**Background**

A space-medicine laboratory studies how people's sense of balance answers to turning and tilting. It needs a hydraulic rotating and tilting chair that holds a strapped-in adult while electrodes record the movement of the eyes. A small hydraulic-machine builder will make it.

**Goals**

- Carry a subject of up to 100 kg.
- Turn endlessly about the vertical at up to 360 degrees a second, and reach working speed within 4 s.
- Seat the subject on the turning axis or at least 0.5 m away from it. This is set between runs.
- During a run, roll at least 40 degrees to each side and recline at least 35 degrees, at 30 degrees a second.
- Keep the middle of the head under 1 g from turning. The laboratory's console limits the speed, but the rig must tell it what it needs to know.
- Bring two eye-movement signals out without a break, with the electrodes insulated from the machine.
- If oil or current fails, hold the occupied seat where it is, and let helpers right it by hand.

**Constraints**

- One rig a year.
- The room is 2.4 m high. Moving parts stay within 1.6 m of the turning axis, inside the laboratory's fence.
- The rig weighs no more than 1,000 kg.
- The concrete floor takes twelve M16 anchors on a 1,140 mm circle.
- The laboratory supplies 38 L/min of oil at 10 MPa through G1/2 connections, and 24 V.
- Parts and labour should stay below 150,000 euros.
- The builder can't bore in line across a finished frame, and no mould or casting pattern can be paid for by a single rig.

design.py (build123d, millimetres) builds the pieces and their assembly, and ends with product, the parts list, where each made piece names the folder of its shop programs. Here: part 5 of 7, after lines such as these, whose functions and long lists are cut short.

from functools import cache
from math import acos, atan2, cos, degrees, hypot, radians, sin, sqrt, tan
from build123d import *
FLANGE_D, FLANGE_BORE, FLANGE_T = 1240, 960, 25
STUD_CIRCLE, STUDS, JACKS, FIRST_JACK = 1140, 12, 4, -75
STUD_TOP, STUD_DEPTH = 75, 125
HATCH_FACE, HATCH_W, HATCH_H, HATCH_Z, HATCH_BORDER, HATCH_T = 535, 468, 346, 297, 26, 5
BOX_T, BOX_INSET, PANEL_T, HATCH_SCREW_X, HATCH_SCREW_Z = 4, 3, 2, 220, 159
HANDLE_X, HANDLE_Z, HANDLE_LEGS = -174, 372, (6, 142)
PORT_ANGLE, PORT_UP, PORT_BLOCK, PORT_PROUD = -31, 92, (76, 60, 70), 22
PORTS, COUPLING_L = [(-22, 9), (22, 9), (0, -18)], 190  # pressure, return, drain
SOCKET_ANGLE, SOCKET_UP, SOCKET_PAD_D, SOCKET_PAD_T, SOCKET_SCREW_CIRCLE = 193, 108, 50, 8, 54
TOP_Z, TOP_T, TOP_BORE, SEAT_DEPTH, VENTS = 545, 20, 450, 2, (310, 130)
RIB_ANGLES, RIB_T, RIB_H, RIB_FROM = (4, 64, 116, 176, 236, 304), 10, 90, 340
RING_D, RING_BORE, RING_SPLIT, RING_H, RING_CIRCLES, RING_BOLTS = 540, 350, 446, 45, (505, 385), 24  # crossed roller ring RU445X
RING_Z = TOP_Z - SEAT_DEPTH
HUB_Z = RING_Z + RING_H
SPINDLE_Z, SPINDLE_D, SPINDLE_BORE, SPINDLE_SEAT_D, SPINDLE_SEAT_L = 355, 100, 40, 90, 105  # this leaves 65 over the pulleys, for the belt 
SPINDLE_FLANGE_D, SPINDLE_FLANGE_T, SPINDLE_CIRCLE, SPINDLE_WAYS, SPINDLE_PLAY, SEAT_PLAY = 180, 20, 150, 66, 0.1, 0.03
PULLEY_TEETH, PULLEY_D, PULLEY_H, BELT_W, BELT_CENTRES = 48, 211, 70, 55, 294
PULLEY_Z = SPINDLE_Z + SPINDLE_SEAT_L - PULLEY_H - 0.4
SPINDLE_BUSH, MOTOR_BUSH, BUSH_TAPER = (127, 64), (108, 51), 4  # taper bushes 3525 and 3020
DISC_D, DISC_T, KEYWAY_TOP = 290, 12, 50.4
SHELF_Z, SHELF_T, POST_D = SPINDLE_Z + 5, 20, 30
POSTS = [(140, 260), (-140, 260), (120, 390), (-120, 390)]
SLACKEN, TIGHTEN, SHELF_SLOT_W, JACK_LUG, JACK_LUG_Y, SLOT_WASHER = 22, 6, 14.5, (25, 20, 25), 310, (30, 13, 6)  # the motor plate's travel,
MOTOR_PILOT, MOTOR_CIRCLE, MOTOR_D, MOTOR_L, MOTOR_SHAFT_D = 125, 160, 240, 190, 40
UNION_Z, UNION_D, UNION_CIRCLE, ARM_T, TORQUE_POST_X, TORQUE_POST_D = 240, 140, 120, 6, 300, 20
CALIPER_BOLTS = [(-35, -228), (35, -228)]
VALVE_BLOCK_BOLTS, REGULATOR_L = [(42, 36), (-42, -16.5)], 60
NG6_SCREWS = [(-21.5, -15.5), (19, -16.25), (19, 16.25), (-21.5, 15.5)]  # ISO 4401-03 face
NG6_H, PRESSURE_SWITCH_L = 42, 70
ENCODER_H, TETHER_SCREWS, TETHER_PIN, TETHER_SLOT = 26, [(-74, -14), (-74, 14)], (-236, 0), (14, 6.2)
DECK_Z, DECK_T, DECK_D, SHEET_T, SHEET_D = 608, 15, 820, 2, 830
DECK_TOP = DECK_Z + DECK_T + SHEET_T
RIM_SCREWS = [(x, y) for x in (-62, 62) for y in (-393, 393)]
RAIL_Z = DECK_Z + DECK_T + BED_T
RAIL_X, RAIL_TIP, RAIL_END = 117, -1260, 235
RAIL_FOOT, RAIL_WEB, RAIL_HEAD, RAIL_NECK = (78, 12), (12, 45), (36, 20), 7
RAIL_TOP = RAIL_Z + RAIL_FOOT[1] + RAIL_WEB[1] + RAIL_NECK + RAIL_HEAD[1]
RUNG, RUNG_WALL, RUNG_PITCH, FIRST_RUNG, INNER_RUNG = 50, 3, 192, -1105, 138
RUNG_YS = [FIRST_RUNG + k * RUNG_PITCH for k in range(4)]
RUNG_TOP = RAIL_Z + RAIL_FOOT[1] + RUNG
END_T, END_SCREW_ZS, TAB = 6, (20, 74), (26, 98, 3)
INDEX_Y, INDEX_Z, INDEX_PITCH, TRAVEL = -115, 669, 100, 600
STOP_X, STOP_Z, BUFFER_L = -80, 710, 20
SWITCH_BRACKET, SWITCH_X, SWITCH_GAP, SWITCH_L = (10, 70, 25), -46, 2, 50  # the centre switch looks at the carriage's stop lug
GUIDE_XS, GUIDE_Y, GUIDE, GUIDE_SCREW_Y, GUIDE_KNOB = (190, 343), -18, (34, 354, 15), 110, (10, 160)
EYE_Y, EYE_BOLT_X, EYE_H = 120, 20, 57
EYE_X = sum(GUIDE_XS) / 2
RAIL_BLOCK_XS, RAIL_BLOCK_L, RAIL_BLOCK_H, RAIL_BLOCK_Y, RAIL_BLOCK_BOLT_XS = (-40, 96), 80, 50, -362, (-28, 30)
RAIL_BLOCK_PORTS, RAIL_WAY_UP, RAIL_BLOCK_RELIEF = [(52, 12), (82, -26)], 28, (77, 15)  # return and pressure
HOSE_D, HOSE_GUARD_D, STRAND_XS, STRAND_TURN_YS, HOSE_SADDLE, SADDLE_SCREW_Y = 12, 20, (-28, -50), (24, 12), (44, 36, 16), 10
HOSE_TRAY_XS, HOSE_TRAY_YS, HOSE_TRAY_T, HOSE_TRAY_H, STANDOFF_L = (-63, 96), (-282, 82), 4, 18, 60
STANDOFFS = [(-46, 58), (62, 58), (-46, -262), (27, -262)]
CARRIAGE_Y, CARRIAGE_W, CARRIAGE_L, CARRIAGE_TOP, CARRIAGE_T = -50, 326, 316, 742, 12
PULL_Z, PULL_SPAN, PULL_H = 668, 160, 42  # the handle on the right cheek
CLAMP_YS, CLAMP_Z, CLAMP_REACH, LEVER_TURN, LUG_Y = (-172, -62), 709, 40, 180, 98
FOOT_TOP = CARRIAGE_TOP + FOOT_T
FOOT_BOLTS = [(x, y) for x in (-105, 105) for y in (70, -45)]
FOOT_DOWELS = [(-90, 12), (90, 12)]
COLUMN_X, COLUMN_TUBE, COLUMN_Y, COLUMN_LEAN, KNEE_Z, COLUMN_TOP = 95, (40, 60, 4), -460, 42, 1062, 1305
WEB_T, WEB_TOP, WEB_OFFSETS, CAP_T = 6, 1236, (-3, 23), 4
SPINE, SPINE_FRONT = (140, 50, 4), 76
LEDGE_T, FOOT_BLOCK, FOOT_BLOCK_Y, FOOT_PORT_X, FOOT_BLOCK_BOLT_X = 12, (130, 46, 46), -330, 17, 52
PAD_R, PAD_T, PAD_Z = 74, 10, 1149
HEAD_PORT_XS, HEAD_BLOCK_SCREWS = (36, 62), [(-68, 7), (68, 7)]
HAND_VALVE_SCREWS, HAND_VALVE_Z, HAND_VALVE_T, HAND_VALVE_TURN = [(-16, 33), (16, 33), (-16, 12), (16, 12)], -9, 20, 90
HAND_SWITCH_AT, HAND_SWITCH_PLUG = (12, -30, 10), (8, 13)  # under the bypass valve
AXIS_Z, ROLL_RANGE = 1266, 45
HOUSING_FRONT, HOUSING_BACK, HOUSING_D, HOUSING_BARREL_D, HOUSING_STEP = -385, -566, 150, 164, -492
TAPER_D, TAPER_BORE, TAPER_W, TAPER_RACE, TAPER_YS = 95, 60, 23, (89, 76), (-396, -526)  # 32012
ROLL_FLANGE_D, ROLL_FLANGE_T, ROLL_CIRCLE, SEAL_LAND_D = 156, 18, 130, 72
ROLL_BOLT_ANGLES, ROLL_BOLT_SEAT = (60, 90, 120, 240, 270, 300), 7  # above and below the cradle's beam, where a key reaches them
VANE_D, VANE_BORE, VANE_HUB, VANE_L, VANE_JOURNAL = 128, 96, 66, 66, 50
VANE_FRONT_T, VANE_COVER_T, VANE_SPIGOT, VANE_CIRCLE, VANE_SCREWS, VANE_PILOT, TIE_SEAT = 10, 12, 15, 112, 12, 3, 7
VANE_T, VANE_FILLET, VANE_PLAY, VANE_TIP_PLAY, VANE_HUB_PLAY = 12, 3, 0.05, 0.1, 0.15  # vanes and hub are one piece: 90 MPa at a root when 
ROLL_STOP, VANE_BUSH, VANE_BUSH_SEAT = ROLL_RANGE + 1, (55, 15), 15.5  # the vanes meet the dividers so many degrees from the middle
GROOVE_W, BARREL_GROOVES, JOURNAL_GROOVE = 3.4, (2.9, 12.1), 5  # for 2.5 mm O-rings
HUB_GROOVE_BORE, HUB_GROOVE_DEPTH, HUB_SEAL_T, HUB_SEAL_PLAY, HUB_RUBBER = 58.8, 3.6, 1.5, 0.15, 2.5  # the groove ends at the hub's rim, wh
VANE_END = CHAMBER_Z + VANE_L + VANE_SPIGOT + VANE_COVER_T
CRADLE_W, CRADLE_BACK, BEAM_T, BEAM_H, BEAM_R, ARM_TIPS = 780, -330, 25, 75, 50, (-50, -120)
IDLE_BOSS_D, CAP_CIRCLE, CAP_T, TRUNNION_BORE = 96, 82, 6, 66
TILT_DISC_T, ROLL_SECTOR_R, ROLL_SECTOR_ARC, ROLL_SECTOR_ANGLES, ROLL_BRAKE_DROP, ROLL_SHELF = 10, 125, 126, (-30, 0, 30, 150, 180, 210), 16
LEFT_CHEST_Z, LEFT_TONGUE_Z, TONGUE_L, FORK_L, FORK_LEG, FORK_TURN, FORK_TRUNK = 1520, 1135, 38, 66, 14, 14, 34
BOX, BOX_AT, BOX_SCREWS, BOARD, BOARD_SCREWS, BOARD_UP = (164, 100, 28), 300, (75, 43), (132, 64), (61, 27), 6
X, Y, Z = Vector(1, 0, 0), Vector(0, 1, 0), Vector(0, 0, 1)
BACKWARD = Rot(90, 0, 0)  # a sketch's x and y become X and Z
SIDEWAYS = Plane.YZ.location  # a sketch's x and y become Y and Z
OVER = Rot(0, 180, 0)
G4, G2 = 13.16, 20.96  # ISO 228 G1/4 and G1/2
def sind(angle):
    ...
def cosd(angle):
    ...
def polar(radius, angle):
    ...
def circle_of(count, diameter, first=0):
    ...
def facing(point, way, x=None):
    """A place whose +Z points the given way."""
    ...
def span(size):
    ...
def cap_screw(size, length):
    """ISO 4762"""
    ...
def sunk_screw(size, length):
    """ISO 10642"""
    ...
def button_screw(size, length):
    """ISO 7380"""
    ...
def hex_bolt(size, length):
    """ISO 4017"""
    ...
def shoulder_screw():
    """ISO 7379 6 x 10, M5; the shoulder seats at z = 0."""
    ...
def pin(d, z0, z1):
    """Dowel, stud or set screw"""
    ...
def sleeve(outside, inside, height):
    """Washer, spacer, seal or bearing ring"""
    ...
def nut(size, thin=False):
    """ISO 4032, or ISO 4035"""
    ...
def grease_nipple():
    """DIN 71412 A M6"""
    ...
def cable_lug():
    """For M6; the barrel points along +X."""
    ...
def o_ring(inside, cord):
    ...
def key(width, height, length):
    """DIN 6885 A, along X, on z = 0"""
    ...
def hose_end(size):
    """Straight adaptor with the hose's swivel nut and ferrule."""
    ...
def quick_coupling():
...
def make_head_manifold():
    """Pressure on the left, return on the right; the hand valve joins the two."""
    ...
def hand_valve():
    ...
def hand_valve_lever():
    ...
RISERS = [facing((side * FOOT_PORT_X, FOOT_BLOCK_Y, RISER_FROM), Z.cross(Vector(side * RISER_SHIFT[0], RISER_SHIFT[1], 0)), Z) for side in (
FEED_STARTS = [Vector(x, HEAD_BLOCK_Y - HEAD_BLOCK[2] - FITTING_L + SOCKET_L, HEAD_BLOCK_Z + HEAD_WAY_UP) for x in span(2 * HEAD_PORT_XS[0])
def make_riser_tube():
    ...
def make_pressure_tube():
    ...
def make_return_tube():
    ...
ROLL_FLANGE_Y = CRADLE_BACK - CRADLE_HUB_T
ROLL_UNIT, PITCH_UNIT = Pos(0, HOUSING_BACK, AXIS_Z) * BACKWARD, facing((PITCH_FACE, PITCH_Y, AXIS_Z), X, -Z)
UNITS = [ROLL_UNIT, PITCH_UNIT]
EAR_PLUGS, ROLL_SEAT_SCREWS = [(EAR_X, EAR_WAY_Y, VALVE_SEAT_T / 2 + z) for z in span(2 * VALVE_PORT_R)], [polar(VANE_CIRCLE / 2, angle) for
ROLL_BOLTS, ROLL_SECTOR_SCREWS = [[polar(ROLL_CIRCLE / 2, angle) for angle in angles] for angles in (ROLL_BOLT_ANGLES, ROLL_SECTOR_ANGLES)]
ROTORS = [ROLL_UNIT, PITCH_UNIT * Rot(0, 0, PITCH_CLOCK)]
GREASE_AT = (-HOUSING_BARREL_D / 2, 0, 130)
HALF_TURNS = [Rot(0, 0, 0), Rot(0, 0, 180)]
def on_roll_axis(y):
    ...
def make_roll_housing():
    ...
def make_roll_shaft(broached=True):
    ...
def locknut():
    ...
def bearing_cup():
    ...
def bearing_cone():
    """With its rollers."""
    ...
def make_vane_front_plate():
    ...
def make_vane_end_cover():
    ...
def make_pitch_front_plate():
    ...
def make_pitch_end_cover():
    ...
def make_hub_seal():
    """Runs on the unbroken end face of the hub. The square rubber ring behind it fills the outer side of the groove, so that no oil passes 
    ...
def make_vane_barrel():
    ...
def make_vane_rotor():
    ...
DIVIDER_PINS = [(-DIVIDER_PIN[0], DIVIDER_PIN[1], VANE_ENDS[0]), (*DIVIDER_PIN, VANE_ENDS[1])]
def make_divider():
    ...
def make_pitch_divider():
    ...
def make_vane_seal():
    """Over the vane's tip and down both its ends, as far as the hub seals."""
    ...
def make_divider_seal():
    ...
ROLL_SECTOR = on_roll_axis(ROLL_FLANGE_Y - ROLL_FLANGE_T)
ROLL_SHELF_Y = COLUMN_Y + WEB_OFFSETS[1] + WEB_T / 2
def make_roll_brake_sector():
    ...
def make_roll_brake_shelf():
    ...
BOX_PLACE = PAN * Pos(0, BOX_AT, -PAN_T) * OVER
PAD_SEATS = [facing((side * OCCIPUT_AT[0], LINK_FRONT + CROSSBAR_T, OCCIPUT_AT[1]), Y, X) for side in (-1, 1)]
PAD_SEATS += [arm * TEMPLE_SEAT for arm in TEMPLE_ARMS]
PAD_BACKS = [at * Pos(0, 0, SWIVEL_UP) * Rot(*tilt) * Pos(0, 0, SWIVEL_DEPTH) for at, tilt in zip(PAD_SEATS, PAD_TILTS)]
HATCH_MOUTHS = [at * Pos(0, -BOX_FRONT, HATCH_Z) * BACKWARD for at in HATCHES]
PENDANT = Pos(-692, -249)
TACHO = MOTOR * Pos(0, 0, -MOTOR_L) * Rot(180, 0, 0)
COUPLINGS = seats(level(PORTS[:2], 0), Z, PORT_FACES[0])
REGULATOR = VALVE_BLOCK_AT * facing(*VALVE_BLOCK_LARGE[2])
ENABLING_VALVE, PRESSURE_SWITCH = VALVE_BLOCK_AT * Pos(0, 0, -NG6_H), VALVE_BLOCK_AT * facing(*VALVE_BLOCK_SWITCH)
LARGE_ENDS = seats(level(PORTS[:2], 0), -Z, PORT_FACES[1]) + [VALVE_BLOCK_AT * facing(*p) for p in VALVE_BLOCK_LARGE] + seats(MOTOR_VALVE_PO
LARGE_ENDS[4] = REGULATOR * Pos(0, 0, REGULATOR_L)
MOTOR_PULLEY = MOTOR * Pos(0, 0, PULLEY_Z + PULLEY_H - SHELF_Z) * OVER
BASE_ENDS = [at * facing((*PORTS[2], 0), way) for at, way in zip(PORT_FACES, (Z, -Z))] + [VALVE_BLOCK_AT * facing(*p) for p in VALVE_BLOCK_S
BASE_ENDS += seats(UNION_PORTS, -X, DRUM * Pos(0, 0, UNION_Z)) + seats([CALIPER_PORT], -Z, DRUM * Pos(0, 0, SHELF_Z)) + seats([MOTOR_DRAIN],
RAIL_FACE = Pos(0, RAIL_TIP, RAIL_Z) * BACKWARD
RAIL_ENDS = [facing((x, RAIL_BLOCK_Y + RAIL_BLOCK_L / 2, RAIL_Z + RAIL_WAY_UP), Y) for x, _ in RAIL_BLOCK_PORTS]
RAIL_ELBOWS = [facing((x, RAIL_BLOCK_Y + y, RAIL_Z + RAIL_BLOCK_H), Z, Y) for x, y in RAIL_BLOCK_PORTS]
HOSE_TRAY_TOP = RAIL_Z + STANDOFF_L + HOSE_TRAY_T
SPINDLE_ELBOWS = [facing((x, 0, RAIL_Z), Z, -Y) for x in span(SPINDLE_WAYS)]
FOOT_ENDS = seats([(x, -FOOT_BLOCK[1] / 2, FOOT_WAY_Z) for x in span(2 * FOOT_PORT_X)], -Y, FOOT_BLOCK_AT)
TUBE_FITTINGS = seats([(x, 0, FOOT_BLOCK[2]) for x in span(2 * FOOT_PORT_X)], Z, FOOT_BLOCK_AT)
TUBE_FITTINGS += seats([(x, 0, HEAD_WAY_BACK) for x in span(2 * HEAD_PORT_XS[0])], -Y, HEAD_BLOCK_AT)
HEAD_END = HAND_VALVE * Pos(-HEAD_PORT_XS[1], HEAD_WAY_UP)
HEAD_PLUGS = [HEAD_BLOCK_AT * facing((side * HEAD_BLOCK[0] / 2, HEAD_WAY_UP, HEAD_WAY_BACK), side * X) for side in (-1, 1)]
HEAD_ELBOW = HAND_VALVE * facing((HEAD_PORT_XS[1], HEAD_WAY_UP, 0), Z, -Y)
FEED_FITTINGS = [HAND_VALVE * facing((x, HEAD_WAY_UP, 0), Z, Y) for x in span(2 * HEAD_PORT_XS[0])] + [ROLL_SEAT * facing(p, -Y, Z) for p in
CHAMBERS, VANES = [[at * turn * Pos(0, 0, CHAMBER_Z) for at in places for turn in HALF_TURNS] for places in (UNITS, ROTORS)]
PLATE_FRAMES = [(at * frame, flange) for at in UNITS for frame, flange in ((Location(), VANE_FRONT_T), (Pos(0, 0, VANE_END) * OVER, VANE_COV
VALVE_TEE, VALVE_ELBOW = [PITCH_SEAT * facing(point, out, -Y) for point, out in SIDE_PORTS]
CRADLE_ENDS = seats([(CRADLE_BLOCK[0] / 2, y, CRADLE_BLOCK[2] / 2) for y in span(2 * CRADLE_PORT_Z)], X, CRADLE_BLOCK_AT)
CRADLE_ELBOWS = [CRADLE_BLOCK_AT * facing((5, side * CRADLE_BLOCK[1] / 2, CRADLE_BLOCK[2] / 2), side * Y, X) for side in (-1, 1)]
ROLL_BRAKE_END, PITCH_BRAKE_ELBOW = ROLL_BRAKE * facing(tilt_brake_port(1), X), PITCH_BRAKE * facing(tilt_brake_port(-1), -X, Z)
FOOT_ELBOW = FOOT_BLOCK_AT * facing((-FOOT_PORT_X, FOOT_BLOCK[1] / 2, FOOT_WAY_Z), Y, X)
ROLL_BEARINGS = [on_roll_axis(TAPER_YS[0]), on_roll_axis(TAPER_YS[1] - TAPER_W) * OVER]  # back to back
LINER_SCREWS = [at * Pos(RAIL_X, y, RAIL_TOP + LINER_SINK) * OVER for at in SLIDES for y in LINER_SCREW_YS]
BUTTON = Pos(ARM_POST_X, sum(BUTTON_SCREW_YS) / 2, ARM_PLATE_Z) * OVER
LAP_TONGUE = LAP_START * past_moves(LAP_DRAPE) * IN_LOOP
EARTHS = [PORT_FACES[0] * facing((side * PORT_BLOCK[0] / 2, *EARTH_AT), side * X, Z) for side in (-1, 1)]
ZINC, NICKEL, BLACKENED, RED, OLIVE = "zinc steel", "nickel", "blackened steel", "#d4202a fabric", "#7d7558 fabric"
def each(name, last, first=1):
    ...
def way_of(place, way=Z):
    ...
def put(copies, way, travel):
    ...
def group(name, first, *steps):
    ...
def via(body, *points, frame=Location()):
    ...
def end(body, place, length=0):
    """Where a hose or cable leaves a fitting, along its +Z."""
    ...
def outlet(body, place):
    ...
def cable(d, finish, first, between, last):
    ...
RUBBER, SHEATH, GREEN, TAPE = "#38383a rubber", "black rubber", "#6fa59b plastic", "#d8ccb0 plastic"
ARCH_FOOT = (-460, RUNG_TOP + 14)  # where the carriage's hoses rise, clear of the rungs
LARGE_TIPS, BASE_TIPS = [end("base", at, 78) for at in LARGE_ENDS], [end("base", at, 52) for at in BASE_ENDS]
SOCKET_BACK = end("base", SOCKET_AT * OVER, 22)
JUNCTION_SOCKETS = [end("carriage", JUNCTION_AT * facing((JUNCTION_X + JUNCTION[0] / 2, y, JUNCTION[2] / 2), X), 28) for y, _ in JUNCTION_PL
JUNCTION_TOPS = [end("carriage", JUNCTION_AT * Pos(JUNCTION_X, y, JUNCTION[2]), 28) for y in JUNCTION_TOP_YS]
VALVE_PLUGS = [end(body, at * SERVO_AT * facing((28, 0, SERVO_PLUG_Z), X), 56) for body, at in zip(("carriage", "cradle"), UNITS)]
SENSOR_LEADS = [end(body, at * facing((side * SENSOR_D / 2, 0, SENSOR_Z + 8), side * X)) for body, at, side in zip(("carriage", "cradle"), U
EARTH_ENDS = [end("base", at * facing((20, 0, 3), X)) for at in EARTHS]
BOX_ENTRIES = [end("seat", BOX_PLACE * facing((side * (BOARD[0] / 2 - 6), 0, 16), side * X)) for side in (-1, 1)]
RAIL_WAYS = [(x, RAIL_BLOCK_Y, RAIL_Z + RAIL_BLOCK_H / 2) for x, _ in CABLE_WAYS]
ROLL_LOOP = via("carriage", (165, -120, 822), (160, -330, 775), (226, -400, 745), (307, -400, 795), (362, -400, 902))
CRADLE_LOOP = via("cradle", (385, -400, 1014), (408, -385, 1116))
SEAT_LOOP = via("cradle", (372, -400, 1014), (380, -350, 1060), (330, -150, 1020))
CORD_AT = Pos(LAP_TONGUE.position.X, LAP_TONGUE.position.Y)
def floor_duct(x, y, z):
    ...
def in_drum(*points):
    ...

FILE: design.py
def rolling_loop(k, low_x):
    """A hose from the rail block round its turn on the tray, through the saddle and up to the foot manifold; and the guard on its last stretch."""
    fixed, moving, z, foot = RAIL_BLOCK_PORTS[k][0], STRAND_XS[k], HOSE_TRAY_TOP + HOSE_D / 2 + 0.5, end("carriage", FOOT_ENDS[1 - k], 52)
    middle, rise, angles = Vector((fixed + moving) / 2, STRAND_TURN_YS[k], z), (foot[1].Z - ARCH_FOOT[1]) / 2, range(0, 181, 45)
    turn = [("table", middle + Vector(polar((fixed - moving) / 2, angle)), Vector(polar(1, angle + 90))) for angle in angles]
    entry, leave = [("carriage", Vector(moving, SADDLE_AT.position.Y + y, CARRIAGE_UNDER - SADDLE_GRIP / 2), -Y) for y in span(-HOSE_SADDLE[1])]
    arch = [("carriage", Vector(low_x + (foot[1].X - low_x) * (1 - cosd(angle)) / 2, ARCH_FOOT[0] - rise * sind(angle), ARCH_FOOT[1] + rise * (1 - cosd(angle))),
             Vector((foot[1].X - low_x) / 2 * sind(angle), -rise * cosd(angle), rise * sind(angle)).normalized()) for angle in angles]
    return [cable(HOSE_D, RUBBER, outlet("table", RAIL_ELBOWS[k]), [("table", Vector(fixed, -200, z), Y), *turn, entry, leave, *arch], foot), cable(HOSE_GUARD_D, RUBBER, leave, arch, foot)]


def banded(run, d, finish, length, *places):
    """A hose or cable, and a band or sleeve on it at each of these of its points."""
    marks = [(body, Vector(point), Vector(way)) for body, point, way in (run["through"][k] for k in places)]
    return [run, *[cable(d, finish, (body, point - way * length / 2, way), [], (body, point + way * length / 2, -way)) for body, point, way in marks]]


CABLES = [
    # Oil: pump, port block, enabling valve, yaw motor, brake and rotary union
    cable(26, RUBBER, end("base", COUPLINGS[0], COUPLING_L), via("base", (540, -680, 125), (585, -790, 45)), floor_duct(610, -900, 16)),
    cable(26, RUBBER, end("base", COUPLINGS[1], COUPLING_L), via("base", (580, -640, 140), (625, -770, 60)), floor_duct(645, -890, 16)),
    *banded(cable(13, SHEATH, end("base", BASE_ENDS[0], 52), via("base", (480, -540, 95), (600, -640, 40)), floor_duct(675, -880, 10)), 18, "steel", 30, 1),
    cable(16, RUBBER, LARGE_TIPS[0], in_drum((170, -140, 125), (25, -125, 185), (0, -138, 262)), LARGE_TIPS[2]),
    cable(16, RUBBER, LARGE_TIPS[1], in_drum((250, -170, 125), (150, -260, 140), (40, -440, 190), (0, -510, 262)), LARGE_TIPS[3]),
    cable(16, RUBBER, LARGE_TIPS[4], in_drum((300, -270, 333), (235, -90, 310), (205, 60, 270), (180, 140, 135), (158, 215, 65)), LARGE_TIPS[6]),
    cable(16, RUBBER, LARGE_TIPS[5], in_drum((255, -305, 295), (258, -90, 280), (250, 70, 255), (252, 170, 125), (222, 265, 60)), LARGE_TIPS[7]),
    cable(12, RUBBER, BASE_TIPS[2], in_drum((-225, -250, 335), (-225, -80, 318)), BASE_TIPS[6]),
    cable(12, RUBBER, BASE_TIPS[3], in_drum((-255, -265, 305), (-250, -90, 278)), BASE_TIPS[5]),
    cable(12, RUBBER, BASE_TIPS[4], in_drum((65, -485, 290), (125, -400, 200), (80, -225, 195)), BASE_TIPS[7]),
    cable(12, RUBBER, BASE_TIPS[8], in_drum((-35, 260, 50), (130, 90, 40), (230, -120, 70)), BASE_TIPS[1]),
    # Oil: spindle, rail block, pedestal, roll valve, cradle and pitch valve
    cable(HOSE_D, RUBBER, outlet("table", SPINDLE_ELBOWS[0]), via("table", (6, -135, 674)), end("table", RAIL_ENDS[0], 52)),
    cable(HOSE_D, RUBBER, outlet("table", SPINDLE_ELBOWS[1]), [], end("table", RAIL_ENDS[1], 52)),
    *rolling_loop(0, 34), *rolling_loop(1, STRAND_XS[1]),
    *banded(cable(22, RUBBER, end("carriage", HEAD_END, 52), via("carriage", (-22, -700, 1178), (85, -745, 1155), (215, -640, 1116)) + via("cradle", (340, -500, 1108), (425, -400, 1185)), end("cradle", CRADLE_ENDS[1], 52)),
            24, TAPE, 14, 3, 5),
    *banded(cable(22, RUBBER, outlet("carriage", HEAD_ELBOW), via("carriage", (100, -548, 1020), (215, -525, 980)) + via("cradle", (320, -492, 978), (425, -436, 1005), (500, -372, 1075), (440, -350, 1195)), end("cradle", CRADLE_ENDS[0], 52)),
            24, TAPE, 14, 3, 5),
    cable(11, RUBBER, outlet("cradle", CRADLE_ELBOWS[1]), via("cradle", (368, -322, 1320), (456, -200, 1324)), outlet("cradle", VALVE_TEE)),
    cable(11, RUBBER, outlet("cradle", CRADLE_ELBOWS[0]), via("cradle", (390, -318, 1200), (454, -200, 1200)), outlet("cradle", VALVE_ELBOW)),
    # Oil that releases the brakes of roll and pitch
    cable(9, RUBBER, outlet("carriage", FOOT_ELBOW), via("carriage", (85, -286, 793), (128, -296, 822), (128, -335, 900), (130, -390, 1015), (142, -402, 1100)), end("carriage", ROLL_BRAKE_END, 52)),
    cable(9, RUBBER, outlet("cradle", VALVE_TEE * HALF_TURNS[1]), [], outlet("cradle", PITCH_BRAKE_ELBOW)),
    # Console to base, stop pendant, earth
    cable(22, "#e9dfcf plastic", end("base", SOCKET_AT, SOCKET_PAD_T + 70), via("base", (-660, 10, 105), *[(*polar(636, angle), 13) for angle in range(195, 301, 15)], (420, -488, 13), (515, -470, 13), (615, -580, 13)), floor_duct(700, -860, 13)),
    cable(26, "#55544f plastic", end("base", PENDANT * facing((0, 0, 15), (0.55, -0.83, 0)), 28), via("base", (-520, -472, 14), (-356, -598, 14), (-120, -688, 14), (176, -672, 14), (440, -650, 14)), floor_duct(575, -900, 14)),
    cable(5, "#3b62a8 plastic", EARTH_ENDS[0], via("base", (318, -490, 80), (240, -610, 30), (150, -642, 6), (260, -625, 4), (480, -590, 4)), floor_duct(630, -900, 4)),
    # Recorder leads, and the earth wire of the hoses
    *banded(cable(16, SHEATH, end("base", SOCKET_AT, SOCKET_PAD_T + 70), via("base", (-645, 70, 160), (-612, 120, 262), (-655, 160, 245), (-660, 178, 180), (-660, 205, 100), (-655, 290, 25)), end("base", facing((-640, 460, 9), -Y))),
            28, "light grey plastic", 70, 4),
    cable(11, "#9a968c plastic", end("base", SOCKET_AT, SOCKET_PAD_T + 70), via("base", (-650, 110, 110), (-590, 350, 193), (-493, 440, 235), (-380, 600, 90)), end("base", facing((-300, 720, 7), -Y))),
    cable(4, "#d9b441 plastic", EARTH_ENDS[1], via("base", (540, -560, 150), (523, -800, 190), (533, -800, 101)), floor_duct(597, -880, 4)),
    # The lap belt's draw cord
    cable(6, OLIVE, end("seat", LAP_TONGUE * facing((4 - TONGUE_L, 0, 0), -X)), via("seat", (0, 0, 1080), (0, 16, 1035), (0, 34, 1050), (8, 14, 1064), (6, 0, 1030), frame=CORD_AT), end("seat", CORD_AT * Pos(0, 0, 975))),
    # Base wiring
    cable(12, SHEATH, SOCKET_BACK, in_drum((-250, -40, 125)), end("base", DRUM * facing((-50, 0, 120), -X))),
    cable(6, SHEATH, SOCKET_BACK, in_drum((-340, -60, 220), (-290, 40, 430), (-160, 55, 500), (-115, 45, 530)), end("base", DRUM * facing((*polar(85, 158), 538), (*polar(1, 158), 0)))),
    cable(6, SHEATH, SOCKET_BACK, in_drum((-300, 0, 130), (-170, 260, 118)), end("base", TACHO * facing((-30, 0, 50), -X))),
    cable(6, SHEATH, SOCKET_BACK, in_drum((-280, 30, 110), (-60, 150, 80), (130, 160, 170), (215, 195, 240)), end("base", MOTOR_VALVE * facing((-22, 0, 85), -X))),
    cable(7, SHEATH, SOCKET_BACK, in_drum((-300, -140, 130), (-60, -290, 110), (40, -328, 125)), end("base", ENABLING_VALVE * facing((60, 0, -70), -Z))),
    cable(7, SHEATH, SOCKET_BACK, in_drum((-300, -135, 165), (-130, -200, 255)), end("base", VALVE_BLOCK_AT * facing((-60, 48, -22), Y))),
    cable(5, SHEATH, SOCKET_BACK, in_drum((-305, -160, 160), (-170, -315, 225)), end("base", ENABLING_VALVE * facing((-60, 0, -22), -X))),
    cable(5, SHEATH, SOCKET_BACK, in_drum((-300, -145, 145), (-20, -255, 170), (110, -290, 250), (112, -325, 275)), end("base", VALVE_BLOCK_AT * facing((60, 0, -22), X))),
    cable(5, SHEATH, SOCKET_BACK, in_drum((-310, -175, 170), (-180, -400, 250), (-75, -492, 322)), end("base", PRESSURE_SWITCH, PRESSURE_SWITCH_L)),
    # Slip ring to centre switch, and to the carriage: two unbroken cables, which get their spiral wrap in the rail block
    cable(4, SHEATH, end("table", Pos(0, 0, UNION_Z + 14) * Pos(0, 8)), via("table", (0, 8, 450), (0, 8, 625), (3, 24, 655), (28, 70, 678), (38, 93, 698)), end("table", CENTRE_SWITCH, SWITCH_L + 8)),
    *[cable(d, SHEATH, end("table", Pos(x, -2, UNION_Z + 14)), via("table", (x, -2, 450), (x, -1, 605), (x, -10, 642), (x, -50, 660), (way[0], -135, 648), (way[0], -230, way[2])), end("table", facing(way, Y)))
      for d, x, way in zip((8, 11), (6, -4), RAIL_WAYS)],
    # The slack for the offset is wound loosely round the rail, and is pushed along it by hand
    cable(13, GREEN, end("table", facing(RAIL_WAYS[0], -Y)),
          via("table", (11.5, -415, 659), (10, -495, 636), (30, -600, 620), (135, -835, 608), (184, -880, 675), (108, -800, 746), (70, -679, 748), (-11, -629, 748), (-121, -699, 745), (-190, -790, 675), (-135, -765, 610), (10, -660, 630), (70, -585, 712))
          + via("carriage", (95, -440, 745), (160, -280, 815), (160, -135, 836)), JUNCTION_SOCKETS[1]),
    cable(19, GREEN, end("table", facing(RAIL_WAYS[1], -Y)),
          via("table", (-9, -415, 659), (-9, -495, 636), (-30, -580, 618), (-125, -700, 608), (-192, -745, 668), (-120, -805, 738), (-30, -862, 738), (50, -890, 728), (130, -895, 736), (195, -940, 670), (120, -985, 608),
              (-120, -975, 608), (-192, -890, 668), (-130, -885, 738), (-40, -945, 722), (45, -885, 712), (60, -760, 715), (50, -600, 718))
          + via("carriage", (80, -450, 735), (135, -290, 785), (150, -170, 826)), JUNCTION_SOCKETS[0]),
    # Carriage to index pin, bypass valve, roll valve and sensor, and on to the cradle and the seat
    cable(4, SHEATH, JUNCTION_TOPS[0],
          via("carriage", (44, 70, 896), (56, 108, 830), (30, 118, 756), (-60, 116, 738), (-145, 120, 736), (-172, 114, 728), (-178, 85, 712), (-176, 20, 680), (-180, -50, 670)),
          end("carriage", PLUNGER * facing((0, 0, 18), X), 22)),
    cable(4, SHEATH, JUNCTION_TOPS[1], [end("carriage", facing((47, -1, 899), (0.5, -0.85, 0)))] + via("carriage", (128, -110, 880), (135, -305, 856), (50, -425, 868), (18, -535, 1000)),
          end("carriage", HAND_VALVE * facing(HAND_SWITCH_AT, -Y), HAND_SWITCH_PLUG[1])),
    cable(6, SHEATH, JUNCTION_SOCKETS[2], via("carriage", (135, -110, 860), (128, -300, 850), (75, -420, 880), (112, -590, 1080), (122, -700, 1260)), VALVE_PLUGS[0]),
    cable(5, SHEATH, JUNCTION_SOCKETS[3], via("carriage", (140, -100, 868), (125, -310, 845), (20, -420, 850), (-30, -620, 1000), (-88, -715, 1130), (-102, -738, 1240), (-72, -742, 1266)), SENSOR_LEADS[0]),
    cable(8, SHEATH, JUNCTION_SOCKETS[4], ROLL_LOOP + CRADLE_LOOP + via("cradle", (450, -240, 1165), (479, -20, 1125)), VALVE_PLUGS[1]),
    cable(5, SHEATH, JUNCTION_SOCKETS[5], ROLL_LOOP + CRADLE_LOOP + via("cradle", (460, -240, 1160), (508, -95, 1170)), SENSOR_LEADS[1]),
    cable(7, SHEATH, JUNCTION_SOCKETS[6], ROLL_LOOP + SEAT_LOOP + via("seat", (230, 40, 1040), (150, 112, 1060)) + [end("seat", BOX_PLACE * facing((-BOX[0] / 2 - 14, 0, 16), X))], BOX_ENTRIES[0]),
    cable(6, SHEATH, JUNCTION_SOCKETS[7], ROLL_LOOP + SEAT_LOOP + via("seat", (290, 10, 1062), (292, 190, 1085), (292, 222, 1180), (296, 275, 1260), (328, 262, 1330), (334, 270, 1375)), end("right armrest", BUTTON * facing((-15, 0, 16), -X))),
    # The electrodes' lead, which ends under the right armrest when nobody is wired up
    cable(2.5, "grey plastic", BOX_ENTRIES[1], via("seat", (-102, 142, 1081), (-112, 175, 1075), (-60, 215, 1070), (110, 225, 1040), (240, 250, 1050), (286, 250, 1072), (284, 210, 1180)), end("seat", facing((284, 204, 1345), -Z))),
]


DRUM_PANELS = ["Right drum panel-1", "Front drum panel-1", "Left drum panel-1"]

VANE_PLATES, DIVIDERS = ["Vane front plate-1", "Vane end cover-1", "Pitch front plate-1", "Pitch end cover-1"], [*each("Divider", 2), *each("Pitch divider", 2)]
BEARING_BLOCKS, FEED_TUBES = ["Trunnion block-1", "Drive trunnion block-1"], ["Pressure tube-1", "Return tube-1"]


def vane_actuator_steps(k):
    """k: 1 for roll, 2 for pitch."""
    at, two, four = UNITS[k - 1], (2 * k, 2 * k - 1), (4 * k, 4 * k - 3)
    out, up = way_of(at), way_of(at, Y)

    def ringed(name, n, inward):
        return group(f"{name} {k}", VANE_PLATES[n - 1], put(f"Rotor bush-{n}", inward, 30), {"put": [*each("Barrel O-ring", 2 * n, 2 * n - 1), f"Journal O-ring-{n}"], "in_place": "opened"},
                     put(f"Hub square ring-{n}", inward, 20), put(f"Hub seal-{n}", inward, 20))

    return [
        ringed("front plate", 2 * k - 1, out), put(f"@front plate {k}", out, 200),
        group(f"rotor {k}", f"Vane rotor-{k}", {"put": each("Vane seal", *two), "in_place": "opened"}),
        put(f"@rotor {k}", out, 200),
        *[step for n in (2 * k - 1, 2 * k) for step in (
            group(f"divider {n}", DIVIDERS[n - 1], put(f"Divider dowel-{2 * n - 1}", -out, 30), put(f"Divider dowel-{2 * n}", out, 30), {"put": [f"Divider seal-{n}"], "in_place": "opened"}),
            put(f"@divider {n}", out, 200))],
        put(f"Vane barrel-{k}", out, 200),
        ringed("end cover", 2 * k, -out), put(f"@end cover {k}", out, 200),
        put(each("Tie screw", VANE_SCREWS * k, VANE_SCREWS * (k - 1) + 1), out, 200),
        *[put(tube, out, 200) for tube in FEED_TUBES[::-1]] * (k == 1),
        group(f"valve seat {k}", ("Roll valve seat-1", "Pitch valve seat-1")[k - 1], put(each("Feed O-ring", *two), -out, 20), put([f"Bonding screw-{k}", *each("Blanking screw", *two)], out, 20),
              *([put(each("Feed fitting", 4, 3), -up, 40), put(each("Cross way plug", 2), X, 30)] if k == 1 else [put("Valve tee-1", way_of(at, -X), 40), put("Valve elbow-1", way_of(at, X), 40)])),
        put(f"@valve seat {k}", up if k == 1 else out, 200),
        put(each("Valve seat screw", *four) + each("End face screw", len(ROLL_SEAT_SCREWS)) * (k == 1), out, 80),
        group(f"restrictor {k}", f"Restrictor plate-{k}", put(each("Port O-ring", *four), -up, 20)),
        put(f"@restrictor {k}", up, 120), put(f"Lock valve-{k}", up, 120), put(f"Servo valve-{k}", up, 120), put(each("Servo valve screw", *four), up, 120),
        put(f"Angle sensor shaft-{k}", out, 100), put(f"Angle sensor-{k}", out, 100), put(each("Sensor screw", 3 * k, 3 * k - 2), out, 30),
    ]


def hatch_steps(k):
    out, two = way_of(HATCH_MOUTHS[k - 1]), (2 * k, 2 * k - 1)
    return [
        group(f"hatch {k}", f"Hatch frame-{k}", put(f"Hatch panel-{k}", -out, 30), put(f"Hatch handle-{k}", out, 30), put(each("Handle screw", *two), -out, 30)),
        put(f"@hatch {k}", out, 200), put(each("Hatch screw", 4 * k, 4 * k - 3), out, 120),
    ]


def head_pad_steps(k, screw):
    out, seat = way_of(PAD_BACKS[k - 1]), way_of(PAD_SEATS[k - 1])
    return [
        group(f"swivel pad {k}", f"Head pad plate-{k}", put([f"Pad socket-{k}", f"Pad ball-{k}"], -out, 30), put(each("Pad socket screw", 3 * k, 3 * k - 2), -out, 30), *pad_steps("Head", k, PAD_BACKS[k - 1])),
        put(f"@swivel pad {k}", seat, 40), put(screw, -seat, 80),
    ]


def pad_steps(name, k, place):
    return [group(f"{name} pad {k}", f"{name} foam-{k}", {"put": [f"{name} cover-{k}"], "in_place": "opened"}), put(f"@{name} pad {k}", way_of(place), 120)]


if __name__ == "__main__":
    assembly = Compound(children=[
        DRUM * make_floor_flange(),  # Floor flange-1
        DRUM * Pos(0, 0, FLANGE_T) * make_foot_ring(),  # Foot ring-1
        DRUM * make_right_drum_panel(),  # Right drum panel-1
        DRUM * make_front_drum_panel(),  # Front drum panel-1
        DRUM * make_left_drum_panel(),  # Left drum panel-1
        DRUM * Pos(0, 0, TOP_UNDER) * make_bearing_plate(),  # Bearing plate-1
        *[DRUM * Rot(0, 0, angle) * Pos(0, 0, TOP_UNDER) * BACKWARD * make_rib() for angle in RIB_ANGLES],  # Rib
        *[at * Pos(x, 0) * SIDEWAYS * make_hatch_cheek() for at in HATCHES for x in (-BOX_HALF, BOX_HALF - BOX_T)],  # Hatch cheek
        *[at * Pos(0, 0, BOX_ZS[1] - BOX_T) * make_hatch_roof() for at in HATCHES],  # Hatch roof
        *[at * Pos(0, 0, BOX_ZS[0]) * make_hatch_sill() for at in HATCHES],  # Hatch sill
        *[at * fixing * Pos(0, 0, -12) * make_hatch_lug() for at in HATCH_MOUTHS for fixing in HATCH_FIXINGS],  # Hatch lug
        *[at * make_hatch_frame() for at in HATCH_MOUTHS],  # Hatch frame
        *[at * Pos(0, 0, -PANEL_T) * make_hatch_panel() for at in HATCH_MOUTHS],  # Hatch panel
        *[at * Pos(HANDLE_X, -BOX_FRONT, HANDLE_Z) * make_hatch_handle() for at in HATCHES],  # Hatch handle
        *[at * Pos(*p, -PANEL_T) * OVER * cap_screw(5, 10) for at in HATCH_MOUTHS for p in HANDLE_SCREWS],  # Handle screw
        *[at * fixing * Pos(0, 0, HATCH_T) * button_screw(6, 16) for at in HATCH_MOUTHS for fixing in HATCH_FIXINGS],  # Hatch screw
        PORT_AT * Pos(0, 0, PORT_PROUD) * make_port_block(),  # Port block-1
        *[at * cable_lug() for at in EARTHS],  # Earth lug
        *[at * Pos(0, 0, 1) * cap_screw(6, 10) for at in EARTHS],  # Earth screw
        SOCKET_AT * make_socket_pad(),  # Socket pad-1
        SOCKET_AT * Pos(0, 0, SOCKET_PAD_T) * socket(),  # Socket-1
        SOCKET_AT * Pos(0, 0, SOCKET_PAD_T + 4) * plug(),  # Plug-1
        *[SOCKET_AT * Pos(*p, SOCKET_PAD_T + 3) * cap_screw(4, 10) for p in SOCKET_SCREWS],  # Socket screw
        *[DRUM * Pos(*p, STUD_TOP) * pin(16, -STUD_TOP, 0) for p in circle_of(STUDS, STUD_CIRCLE)],  # Anchor stud
        *[DRUM * Pos(*p, FLANGE_T) * sleeve(30, 17, 3) for p in circle_of(STUDS, STUD_CIRCLE)],  # Anchor washer
        *[DRUM * Pos(*p, FLANGE_T + 3) * nut(16) for p in circle_of(STUDS, STUD_CIRCLE)],  # Anchor nut
        *[DRUM * Pos(*p, 30) * hex_bolt(12, 30) for p in circle_of(JACKS, STUD_CIRCLE, FIRST_JACK)],  # Levelling bolt
        Location() * make_drip_tray(),  # Drip tray-1
        PENDANT * stop_pendant(),  # Stop pendant-1
        PENDANT * Pos(0, 0, 42) * mushroom(),  # Stop mushroom-1
        DRUM * Pos(0, 0, RING_Z) * main_ring(False),  # Main bearing outer ring-1
        Pos(0, 0, RING_Z) * main_ring(True),  # Main bearing inner ring-1
        *[DRUM * Pos(*p, HUB_Z - 13) * cap_screw(12, 50) for p in circle_of(RING_BOLTS, RING_CIRCLES[0], 7.5)],  # Outer ring screw
        *[Pos(*p, RING_Z + 13) * OVER * cap_screw(12, 65) for p in circle_of(RING_BOLTS, RING_CIRCLES[1], 7.5)],  # Inner ring screw
        Pos(0, 0, HUB_Z) * make_hub_plate(),  # Hub plate-1
        Pos(0, 0, SPINDLE_Z) * make_spindle(),  # Spindle-1
        *[Pos(*p, SPINDLE_Z + SPINDLE_SHOULDER - SPINDLE_FLANGE_T) * OVER * cap_screw(10, 40) for p in circle_of(8, SPINDLE_CIRCLE, 22.5)],  # Spindle screw
        DRUM * Pos(0, 0, TOP_UNDER) * encoder_stator(),  # Encoder stator-1
        Pos(0, 0, TOP_UNDER) * encoder_rotor(),  # Encoder rotor-1
        Pos(-SPINDLE_PLAY / 2, 0, TOP_UNDER) * facing(ENCODER_SET, X) * pin(5, -8, 0),  # Encoder set screw-1
        DRUM * Pos(0, 0, TOP_UNDER - 1) * make_encoder_tether(),  # Encoder tether-1
        *[DRUM * Pos(*p, TOP_UNDER - 1) * OVER * cap_screw(5, 10) for p in TETHER_SCREWS],  # Tether screw
        DRUM * Pos(*TETHER_PIN, TOP_UNDER) * OVER * shoulder_screw(),  # Tether pin-1
        facing((0, SPINDLE_SEAT_D / 2 - 9, SPINDLE_Z + SPINDLE_KEY_Z), Y, Z) * key(*SPINDLE_KEY),  # Spindle key-1
        Pos(0, 0, PULLEY_Z) * pulley(SPINDLE_BUSH),  # Spindle pulley-1
        Pos(0, 0, PULLEY_Z) * taper_bush(SPINDLE_BUSH, SPINDLE_SEAT_D - SEAT_PLAY, SPINDLE_KEY[0], KEYWAY_TOP),  # Spindle bush-1
        Pos(0, 0, SPINDLE_Z) * Rot(0, 0, 90) * make_brake_disc(),  # Brake disc-1
        *[Pos(0, 0, SPINDLE_Z) * Rot(0, 0, 90) * facing(*p) * pin(10, -20, 0) for p in DISC_SETS],  # Disc set screw
        Pos(0, 0, UNION_Z) * union_rotor(),  # Union rotor-1
        DRUM * Pos(0, 0, UNION_Z) * union_housing(),  # Union housing-1
        *[Pos(*p, SPINDLE_Z + SPINDLE_GLAND / 2) * o_ring(13, 2) for p in circle_of(2, SPINDLE_WAYS)],  # Spindle O-ring
        *[Pos(*p, UNION_Z + 17) * OVER * cap_screw(8, 110) for p in circle_of(4, SPINDLE_WAYS, 45)],  # Union screw
        DRUM * Pos(0, 0, UNION_Z - ARM_T) * make_torque_arm(),  # Torque arm-1
        DRUM * Pos(TORQUE_POST_X, 0, TOP_UNDER) * make_torque_post(),  # Torque post-1
        DRUM * Pos(TORQUE_POST_X, 0, TOP_Z) * pin(12, -40, 0),  # Torque post stud-1
        *[DRUM * Pos(*p, SLIP_RING_Z) * make_slip_ring_spacer() for p in UNION_SCREWS],  # Slip ring spacer
        Pos(0, 0, SLIP_RING_Z) * make_oil_slinger(),  # Oil slinger-1
        DRUM * Pos(0, 0, SLIP_RING_Z) * slip_ring_stator(),  # Slip ring stator-1
        Pos(0, 0, SLIP_RING_Z) * slip_ring_rotor(),  # Slip ring rotor-1
        *[DRUM * Pos(*p, SLIP_RING_Z - 8) * OVER * cap_screw(6, 40) for p in UNION_SCREWS],  # Slip ring screw
        *[DRUM * Pos(*p, SHELF_TOP) * make_shelf_post() for p in POSTS + BRAKE_POSTS],  # Shelf post
        *[DRUM * Pos(*p, TOP_Z) * cap_screw(12, 40) for p in POSTS + BRAKE_POSTS],  # Post top screw
        *[DRUM * Pos(*p, SHELF_Z) * OVER * sleeve(*SLOT_WASHER) for p in POSTS + BRAKE_POSTS],  # Shelf washer
        *[DRUM * Pos(*p, SHELF_Z - SLOT_WASHER[2]) * OVER * cap_screw(12, 45) for p in POSTS + BRAKE_POSTS],  # Shelf screw
        DRUM * Pos(0, 0, SHELF_Z) * make_motor_plate(),  # Motor plate-1
        *[at * make_jack_lug() for at in JACK_LUGS],  # Jack lug
        *[at * Pos(0, 0, JACK_TIP + 60) * hex_bolt(10, 60) for at in JACK_LUGS],  # Jack screw
        *[at * Pos(0, 0, JACK_LUG[1]) * nut(10) for at in JACK_LUGS],  # Jack nut
        DRUM * Pos(0, 0, SHELF_Z) * make_brake_plate(),  # Brake plate-1
        MOTOR * motor(),  # Yaw motor-1
        MOTOR * motor_shaft(),  # Yaw motor shaft-1
        *[MOTOR * Pos(*p, SHELF_T) * hex_bolt(12, 40) for p in MOTOR_SCREWS],  # Motor screw
        MOTOR * facing((0, MOTOR_SHAFT_D / 2 - 5, MOTOR_KEY_Z), Y, Z) * key(*MOTOR_KEY),  # Motor key-1
        MOTOR_PULLEY * pulley(MOTOR_BUSH),  # Motor pulley-1
        MOTOR_PULLEY * taper_bush(MOTOR_BUSH, MOTOR_SHAFT_D, MOTOR_KEY[0], 23.3),  # Motor bush-1
        DRUM * Pos(0, 0, PULLEY_Z + (PULLEY_H - BELT_W) / 2) * belt(),  # Belt-1
        MOTOR_VALVE * motor_valve(),  # Yaw servo valve-1
        *[MOTOR_VALVE * Pos(*p, MOTOR_VALVE_T) * cap_screw(8, 80) for p in MOTOR_VALVE_SCREWS],  # Yaw valve screw
        TACHO * tachometer(),  # Tachometer-1
        TACHO * tachometer_rotor(),  # Tachometer rotor-1
        TACHO * Pos(0, 0, TACHO_ROTOR[1]) * cap_screw(5, 25),  # Tachometer rotor screw-1
        *[TACHO * Pos(*p, 6) * cap_screw(5, 14) for p in TACHO_SCREWS],  # Tachometer screw
        DRUM * Pos(0, 0, SHELF_Z) * caliper(),  # Brake caliper-1
        *[DRUM * Pos(*p, SHELF_Z - 14) * OVER * cap_screw(12, 30) for p in CALIPER_BOLTS],  # Caliper screw
        VALVE_BLOCK_AT * make_valve_block(),  # Valve block-1
        REGULATOR * flow_regulator(),  # Flow regulator-1
        *[VALVE_BLOCK_AT * Pos(*p, 9) * OVER * cap_screw(8, 65) for p in VALVE_BLOCK_BOLTS],  # Valve block screw
        VALVE_BLOCK_AT * second_enable_valve(),  # Second enabling valve-1
        ENABLING_VALVE * enable_valve(),  # Enabling valve-1
        *[ENABLING_VALVE * Pos(*p, -NG6_H) * OVER * cap_screw(5, 90) for p in NG6_SCREWS],  # Enabling valve screw
        PRESSURE_SWITCH * pressure_switch(),  # Pressure switch-1
        *[at * quick_coupling() for at in COUPLINGS],  # Supply coupling
        *[at * hose_end(G2) for at in LARGE_ENDS],  # Large hose end
        *[at * hose_end(G4) for at in BASE_ENDS],  # Base hose end
        Pos(0, 0, DECK_Z) * make_deck(),  # Deck-1
        Pos(0, 0, DECK_Z + DECK_T) * make_rim(),  # Rim-1
        *[Pos(*p, DECK_Z + DECK_T) * button_screw(5, 10) for p in RIM_SCREWS],  # Rim screw
        *[at * make_deck_sheet() for at in (Pos(0, 0, DECK_TOP) * OVER, Pos(0, 0, DECK_Z + DECK_T))],  # Deck sheet
        Pos(0, 0, DECK_Z + DECK_T) * make_bed_plate(),  # Bed plate-1
        *[Pos(x, 0, RAIL_Z) * make_rail_foot() for x in (-RAIL_X, RAIL_X)],  # Rail foot
        *[Pos(x, 0, RAIL_Z + RAIL_FOOT[1]) * SIDEWAYS * make_rail_web() for x in (-RAIL_X, RAIL_X)],  # Rail web
        *[Pos(x, 0, RAIL_TOP) * make_rail_head() for x in (-RAIL_X, RAIL_X)],  # Rail head
        *[Pos(0, y, RUNG_TOP - RUNG / 2) * SIDEWAYS * make_cross_member() for y in (*RUNG_YS, INNER_RUNG)],  # Cross member
        *[Pos(STOP_X, y, RUNG_TOP) * make_stop_block() for y in STOP_YS],  # Stop block
        *[facing((STOP_X, y + side * 10, STOP_Z), side * Y) * buffer(20, BUFFER_L, 6) for y, side in zip(STOP_YS, (1, -1))],  # Buffer
        Pos(SWITCH_X, 0, RUNG_TOP) * make_switch_bracket(),  # Switch bracket-1
        CENTRE_SWITCH * proximity_switch(),  # Centre switch-1
        *[facing((SWITCH_X + side * SWITCH_BRACKET[0] / 2, LUG_Y, SWITCH_Z), side * X, Y) * nut(12, thin=True) for side in (-1, 1)],  # Switch nut
        *[Pos(*p, DECK_Z) * OVER * cap_screw(10, 40) for p in ALL_RAIL_BOLTS],  # Rail screw
        RAIL_FACE * make_end_plate(),  # End plate-1
        RAIL_FACE * Pos(*END_SCREWS[0], END_T) * make_end_tab(),  # End tab-1
        RAIL_FACE * Pos(*END_SCREWS[0], END_T + TAB[2]) * button_screw(6, 20),  # Tab screw-1
        *[RAIL_FACE * Pos(*p, END_T) * button_screw(6, 16) for p in END_SCREWS[1:]],  # End plate screw
        *[at * make_guide_bar() for at in GUIDES],  # Guide bar
        *[Pos(*p, DECK_TOP + GUIDE[2]) * sunk_screw(8, 30) for p in GUIDE_SCREWS],  # Guide screw
        *[Pos(*p, DECK_TOP + GUIDE[2]) * knob(6, 14, 18, 16) for p in GUIDE_KNOBS],  # Guide knob
        *[Pos(*p, DECK_TOP + GUIDE[2] - 1) * pin(6, -12, 0) for p in GUIDE_STOPS],  # Guide stop screw
        *[Pos(x, EYE_Y, DECK_TOP) * make_eye_bar() for x in (-EYE_X, EYE_X)],  # Eye bar
        *[Pos(x, EYE_Y, DECK_TOP + GUIDE[2]) * BACKWARD * make_lifting_eye() for x in (-EYE_X, EYE_X)],  # Lifting eye
        *[Pos(*p, DECK_Z) * OVER * cap_screw(8, 45) for p in EYE_BOLTS],  # Eye screw
        Pos(0, RAIL_BLOCK_Y, RAIL_Z) * make_rail_block(),  # Rail block-1
        *[Pos(*p, RAIL_Z + RAIL_BLOCK_H - 9) * cap_screw(8, 50) for p in RAIL_BLOCK_BOLTS],  # Rail block screw
        *[at * hose_end(G4) for at in RAIL_ENDS],  # Rail hose end
        *[at * elbow() for at in RAIL_ELBOWS],  # Rail elbow
        *[Pos(*p, RAIL_Z) * standoff() for p in STANDOFFS],  # Tray standoff
        Pos(0, sum(HOSE_TRAY_YS) / 2, RAIL_Z + STANDOFF_L) * make_hose_tray(),  # Hose tray-1
        *[Pos(*p, HOSE_TRAY_TOP) * sunk_screw(4, 12) for p in STANDOFFS],  # Tray screw
        *[at * elbow() for at in SPINDLE_ELBOWS],  # Spindle elbow
        Pos(0, CARRIAGE_Y, CARRIAGE_UNDER) * make_carriage_plate(),  # Carriage plate-1
        SADDLE_AT * make_hose_saddle(),  # Hose saddle-1
        *[SADDLE_AT * Pos(*p, -HOSE_SADDLE[2]) * OVER * sunk_screw(5, 25) for p in SADDLE_SCREWS],  # Saddle screw
        Pos(-CARRIAGE_W / 2, 0) * SIDEWAYS * make_left_cheek(),  # Left cheek-1
        Pos(CHEEK_X, 0) * SIDEWAYS * make_right_cheek(),  # Right cheek-1
        PULL_AT * pull_handle(),  # Carriage handle-1
        *[PULL_AT * Pos(x, 0, 12) * cap_screw(6, 20) for x in span(PULL_SPAN)],  # Carriage handle screw
        Pos(-CHEEK_X, INDEX_Y, INDEX_Z) * SIDEWAYS * make_plunger_boss(),  # Plunger boss-1
        Pos(STOP_X, LUG_Y, CARRIAGE_UNDER) * make_stop_lug(),  # Stop lug-1
        *[at * make_slide() for at in SLIDES],  # Slide
        *[at * Pos(RAIL_X, 0, RAIL_TOP) * make_slide_liner() for at in SLIDES],  # Slide liner
        *[at * sunk_screw(4, 10) for at in LINER_SCREWS],  # Liner screw
        *[at * make_gib() for at in SLIDES],  # Gib
        *[Pos(x, CARRIAGE_Y + y, CARRIAGE_TOP) * sunk_screw(8, 55) for x, y in SLIDE_SCREWS],  # Slide screw
        *[at * clamp_lever(10, CLAMP_SHANK, CLAMP_REACH) for at in CLAMPS],  # Rail clamp lever
        *[at * lever_tip(CLAMP_REACH) * ball_knob() for at in CLAMPS],  # Rail clamp ball
        PLUNGER * plunger_body(),  # Index plunger-1
        PLUNGER * plunger_pin(),  # Index pin-1
        Pos(0, CARRIAGE_Y, CARRIAGE_TOP) * make_pedestal_foot(),  # Pedestal foot-1
        *[Pos(x, CARRIAGE_Y + y, FOOT_TOP) * hex_bolt(10, 35) for x, y in FOOT_BOLTS],  # Foot bolt
        *[Pos(x, CARRIAGE_Y + y, CARRIAGE_UNDER + 1) * pin(8, 0, 24) for x, y in FOOT_DOWELS],  # Foot dowel
        *[Pos(x, COLUMN_FOOT_Y, FOOT_TOP) * Rot(COLUMN_LEAN, 0, 0) * make_lower_post() for x in (-COLUMN_X, COLUMN_X)],  # Lower post
        *[Pos(x, COLUMN_Y, KNEE_Z) * make_upper_post() for x in (-COLUMN_X, COLUMN_X)],  # Upper post
        *[Pos(x, COLUMN_Y, COLUMN_TOP - CAP_T) * make_post_cap() for x in (-COLUMN_X, COLUMN_X)],  # Post cap
        WEBS[0] * make_rear_web(),  # Rear web-1
        WEBS[1] * make_front_web(),  # Front web-1
        facing((0, SPINE_BACK, SPINE_Z), Y, X) * make_spine(),  # Spine-1
        facing((0, SPINE_FRONT, SPINE_Z), Y, X) * make_spine_cap(),  # Spine cap-1
        Pos(0, FOOT_BLOCK_Y, FOOT_TOP) * make_ledge(),  # Ledge-1
        HEAD_BLOCK_AT * Pos(0, 0, -PAD_T) * make_manifold_pad(),  # Manifold pad-1
        Pos(0, ROLL_SHELF_Y, AXIS_Z - ROLL_BRAKE_DROP) * make_roll_brake_shelf(),  # Roll brake shelf-1

        on_roll_axis(HOUSING_FRONT) * make_roll_housing(),  # Roll housing-1
        JUNCTION_AT * junction_box(),  # Junction box-1
        *[JUNCTION_AT * Pos(*p, 3) * cap_screw(4, 10) for p in JUNCTION_SCREWS],  # Junction box screw
        FOOT_BLOCK_AT * make_foot_manifold(),  # Foot manifold-1
        *[FOOT_BLOCK_AT * Pos(x, 0, FOOT_BLOCK[2]) * hex_bolt(8, 55) for x in span(2 * FOOT_BLOCK_BOLT_X)],  # Foot manifold screw
        HEAD_BLOCK_AT * make_head_manifold(),  # Head manifold-1
        *[HAND_VALVE * Pos(*p) * cap_screw(6, 75) for p in HEAD_BLOCK_SCREWS],  # Head manifold screw
        *[at * tube_fitting() for at in TUBE_FITTINGS],  # Tube fitting
        *[at * make_riser_tube() for at in RISERS],  # Riser tube
        *[at * tube_fitting() for at in FEED_FITTINGS],  # Feed fitting
        Pos(FEED_STARTS[0]) * make_pressure_tube(),  # Pressure tube-1
        Pos(FEED_STARTS[1]) * make_return_tube(),  # Return tube-1
        *[at * screw_plug(G4, 8) for at in HEAD_PLUGS],  # Manifold plug
        *[at * hose_end(G4) for at in FOOT_ENDS],  # Foot hose end
        HEAD_END * hose_end(G4),  # Pedestal hose end-1
        HEAD_ELBOW * elbow(),  # Pedestal elbow-1
        HAND_VALVE * hand_valve(),  # Bypass valve-1
        HAND_SPINDLE * hand_valve_lever(),  # Bypass lever-1
        *[HAND_VALVE * Pos(*p, HAND_VALVE_T - 5) * cap_screw(5, 25) for p in HAND_VALVE_SCREWS],  # Bypass valve screw
        on_roll_axis(ROLL_FLANGE_Y) * make_roll_shaft(),  # Roll shaft-1
        ROLL_SECTOR * make_roll_brake_sector(),  # Roll brake sector-1
        *[ROLL_SECTOR * Pos(*p, TILT_DISC_T) * sunk_screw(8, 25) for p in ROLL_SECTOR_SCREWS],  # Sector screw
        *[on_roll_axis(CRADLE_BACK) * Pos(*p, ROLL_BOLT_SEAT) * OVER * cap_screw(12, 30) for p in ROLL_BOLTS],  # Roll flange screw
        on_roll_axis(HOUSING_FRONT) * facing(GREASE_AT, -X) * grease_nipple(),  # Grease nipple-1
        on_roll_axis(HOUSING_FRONT) * sleeve(TAPER_D, SEAL_LAND_D, 10),  # Roll seal-1
        *[at * bearing_cup() for at in ROLL_BEARINGS],  # Roll bearing cup
        *[at * bearing_cone() for at in ROLL_BEARINGS],  # Roll bearing cone
        on_roll_axis(TAPER_YS[1] - TAPER_W) * locknut(),  # Locknut-1
        ROLL_UNIT * make_vane_front_plate(),  # Vane front plate-1
        PITCH_UNIT * make_pitch_front_plate(),  # Pitch front plate-1
        *[at * Pos(0, 0, VANE_FRONT_T) * make_vane_barrel() for at in UNITS],  # Vane barrel
        ROLL_UNIT * Pos(0, 0, VANE_END) * OVER * make_vane_end_cover(),  # Vane end cover-1
        PITCH_UNIT * Pos(0, 0, VANE_END) * OVER * make_pitch_end_cover(),  # Pitch end cover-1
        *[at * make_vane_rotor() for at in ROTORS],  # Vane rotor
        *[at * Pos(0, 0, flange + VANE_SPIGOT - VANE_BUSH_SEAT) * sleeve(VANE_BUSH[0], VANE_JOURNAL + 0.02, VANE_BUSH[1]) for at, flange in PLATE_FRAMES],  # Rotor bush
        *[at * make_divider() for at in CHAMBERS[:2]],  # Divider
        *[at * make_pitch_divider() for at in CHAMBERS[2:]],  # Pitch divider
        *[at * BACKWARD * make_vane_seal() for at in VANES],  # Vane seal
        *[at * Rot(0, 0, 90) * BACKWARD * make_divider_seal() for at in CHAMBERS],  # Divider seal
        *[at * Pos(x, y, z - down) * pin(6, 0, 20) for at in CHAMBERS for (x, y, z), down in zip(DIVIDER_PINS, (8.5, 11.5))],  # Divider dowel
        *[at * Pos(0, 0, flange + z) * o_ring(92, 2.5) for at, flange in PLATE_FRAMES for z in BARREL_GROOVES],  # Barrel O-ring
        *[at * Pos(0, 0, flange + VANE_SPIGOT + VANE_PLAY - HUB_SEAL_T) * make_hub_seal() for at, flange in PLATE_FRAMES],  # Hub seal
        *[at * Pos(0, 0, flange + VANE_SPIGOT - HUB_GROOVE_DEPTH - 0.2) * sleeve(VANE_HUB, VANE_HUB - 2 * HUB_RUBBER, HUB_RUBBER) for at, flange in PLATE_FRAMES],  # Hub square ring
        *[at * Pos(0, 0, z) * o_ring(50, 2.5) for at in UNITS for z in (JOURNAL_GROOVE, VANE_END - JOURNAL_GROOVE)],  # Journal O-ring
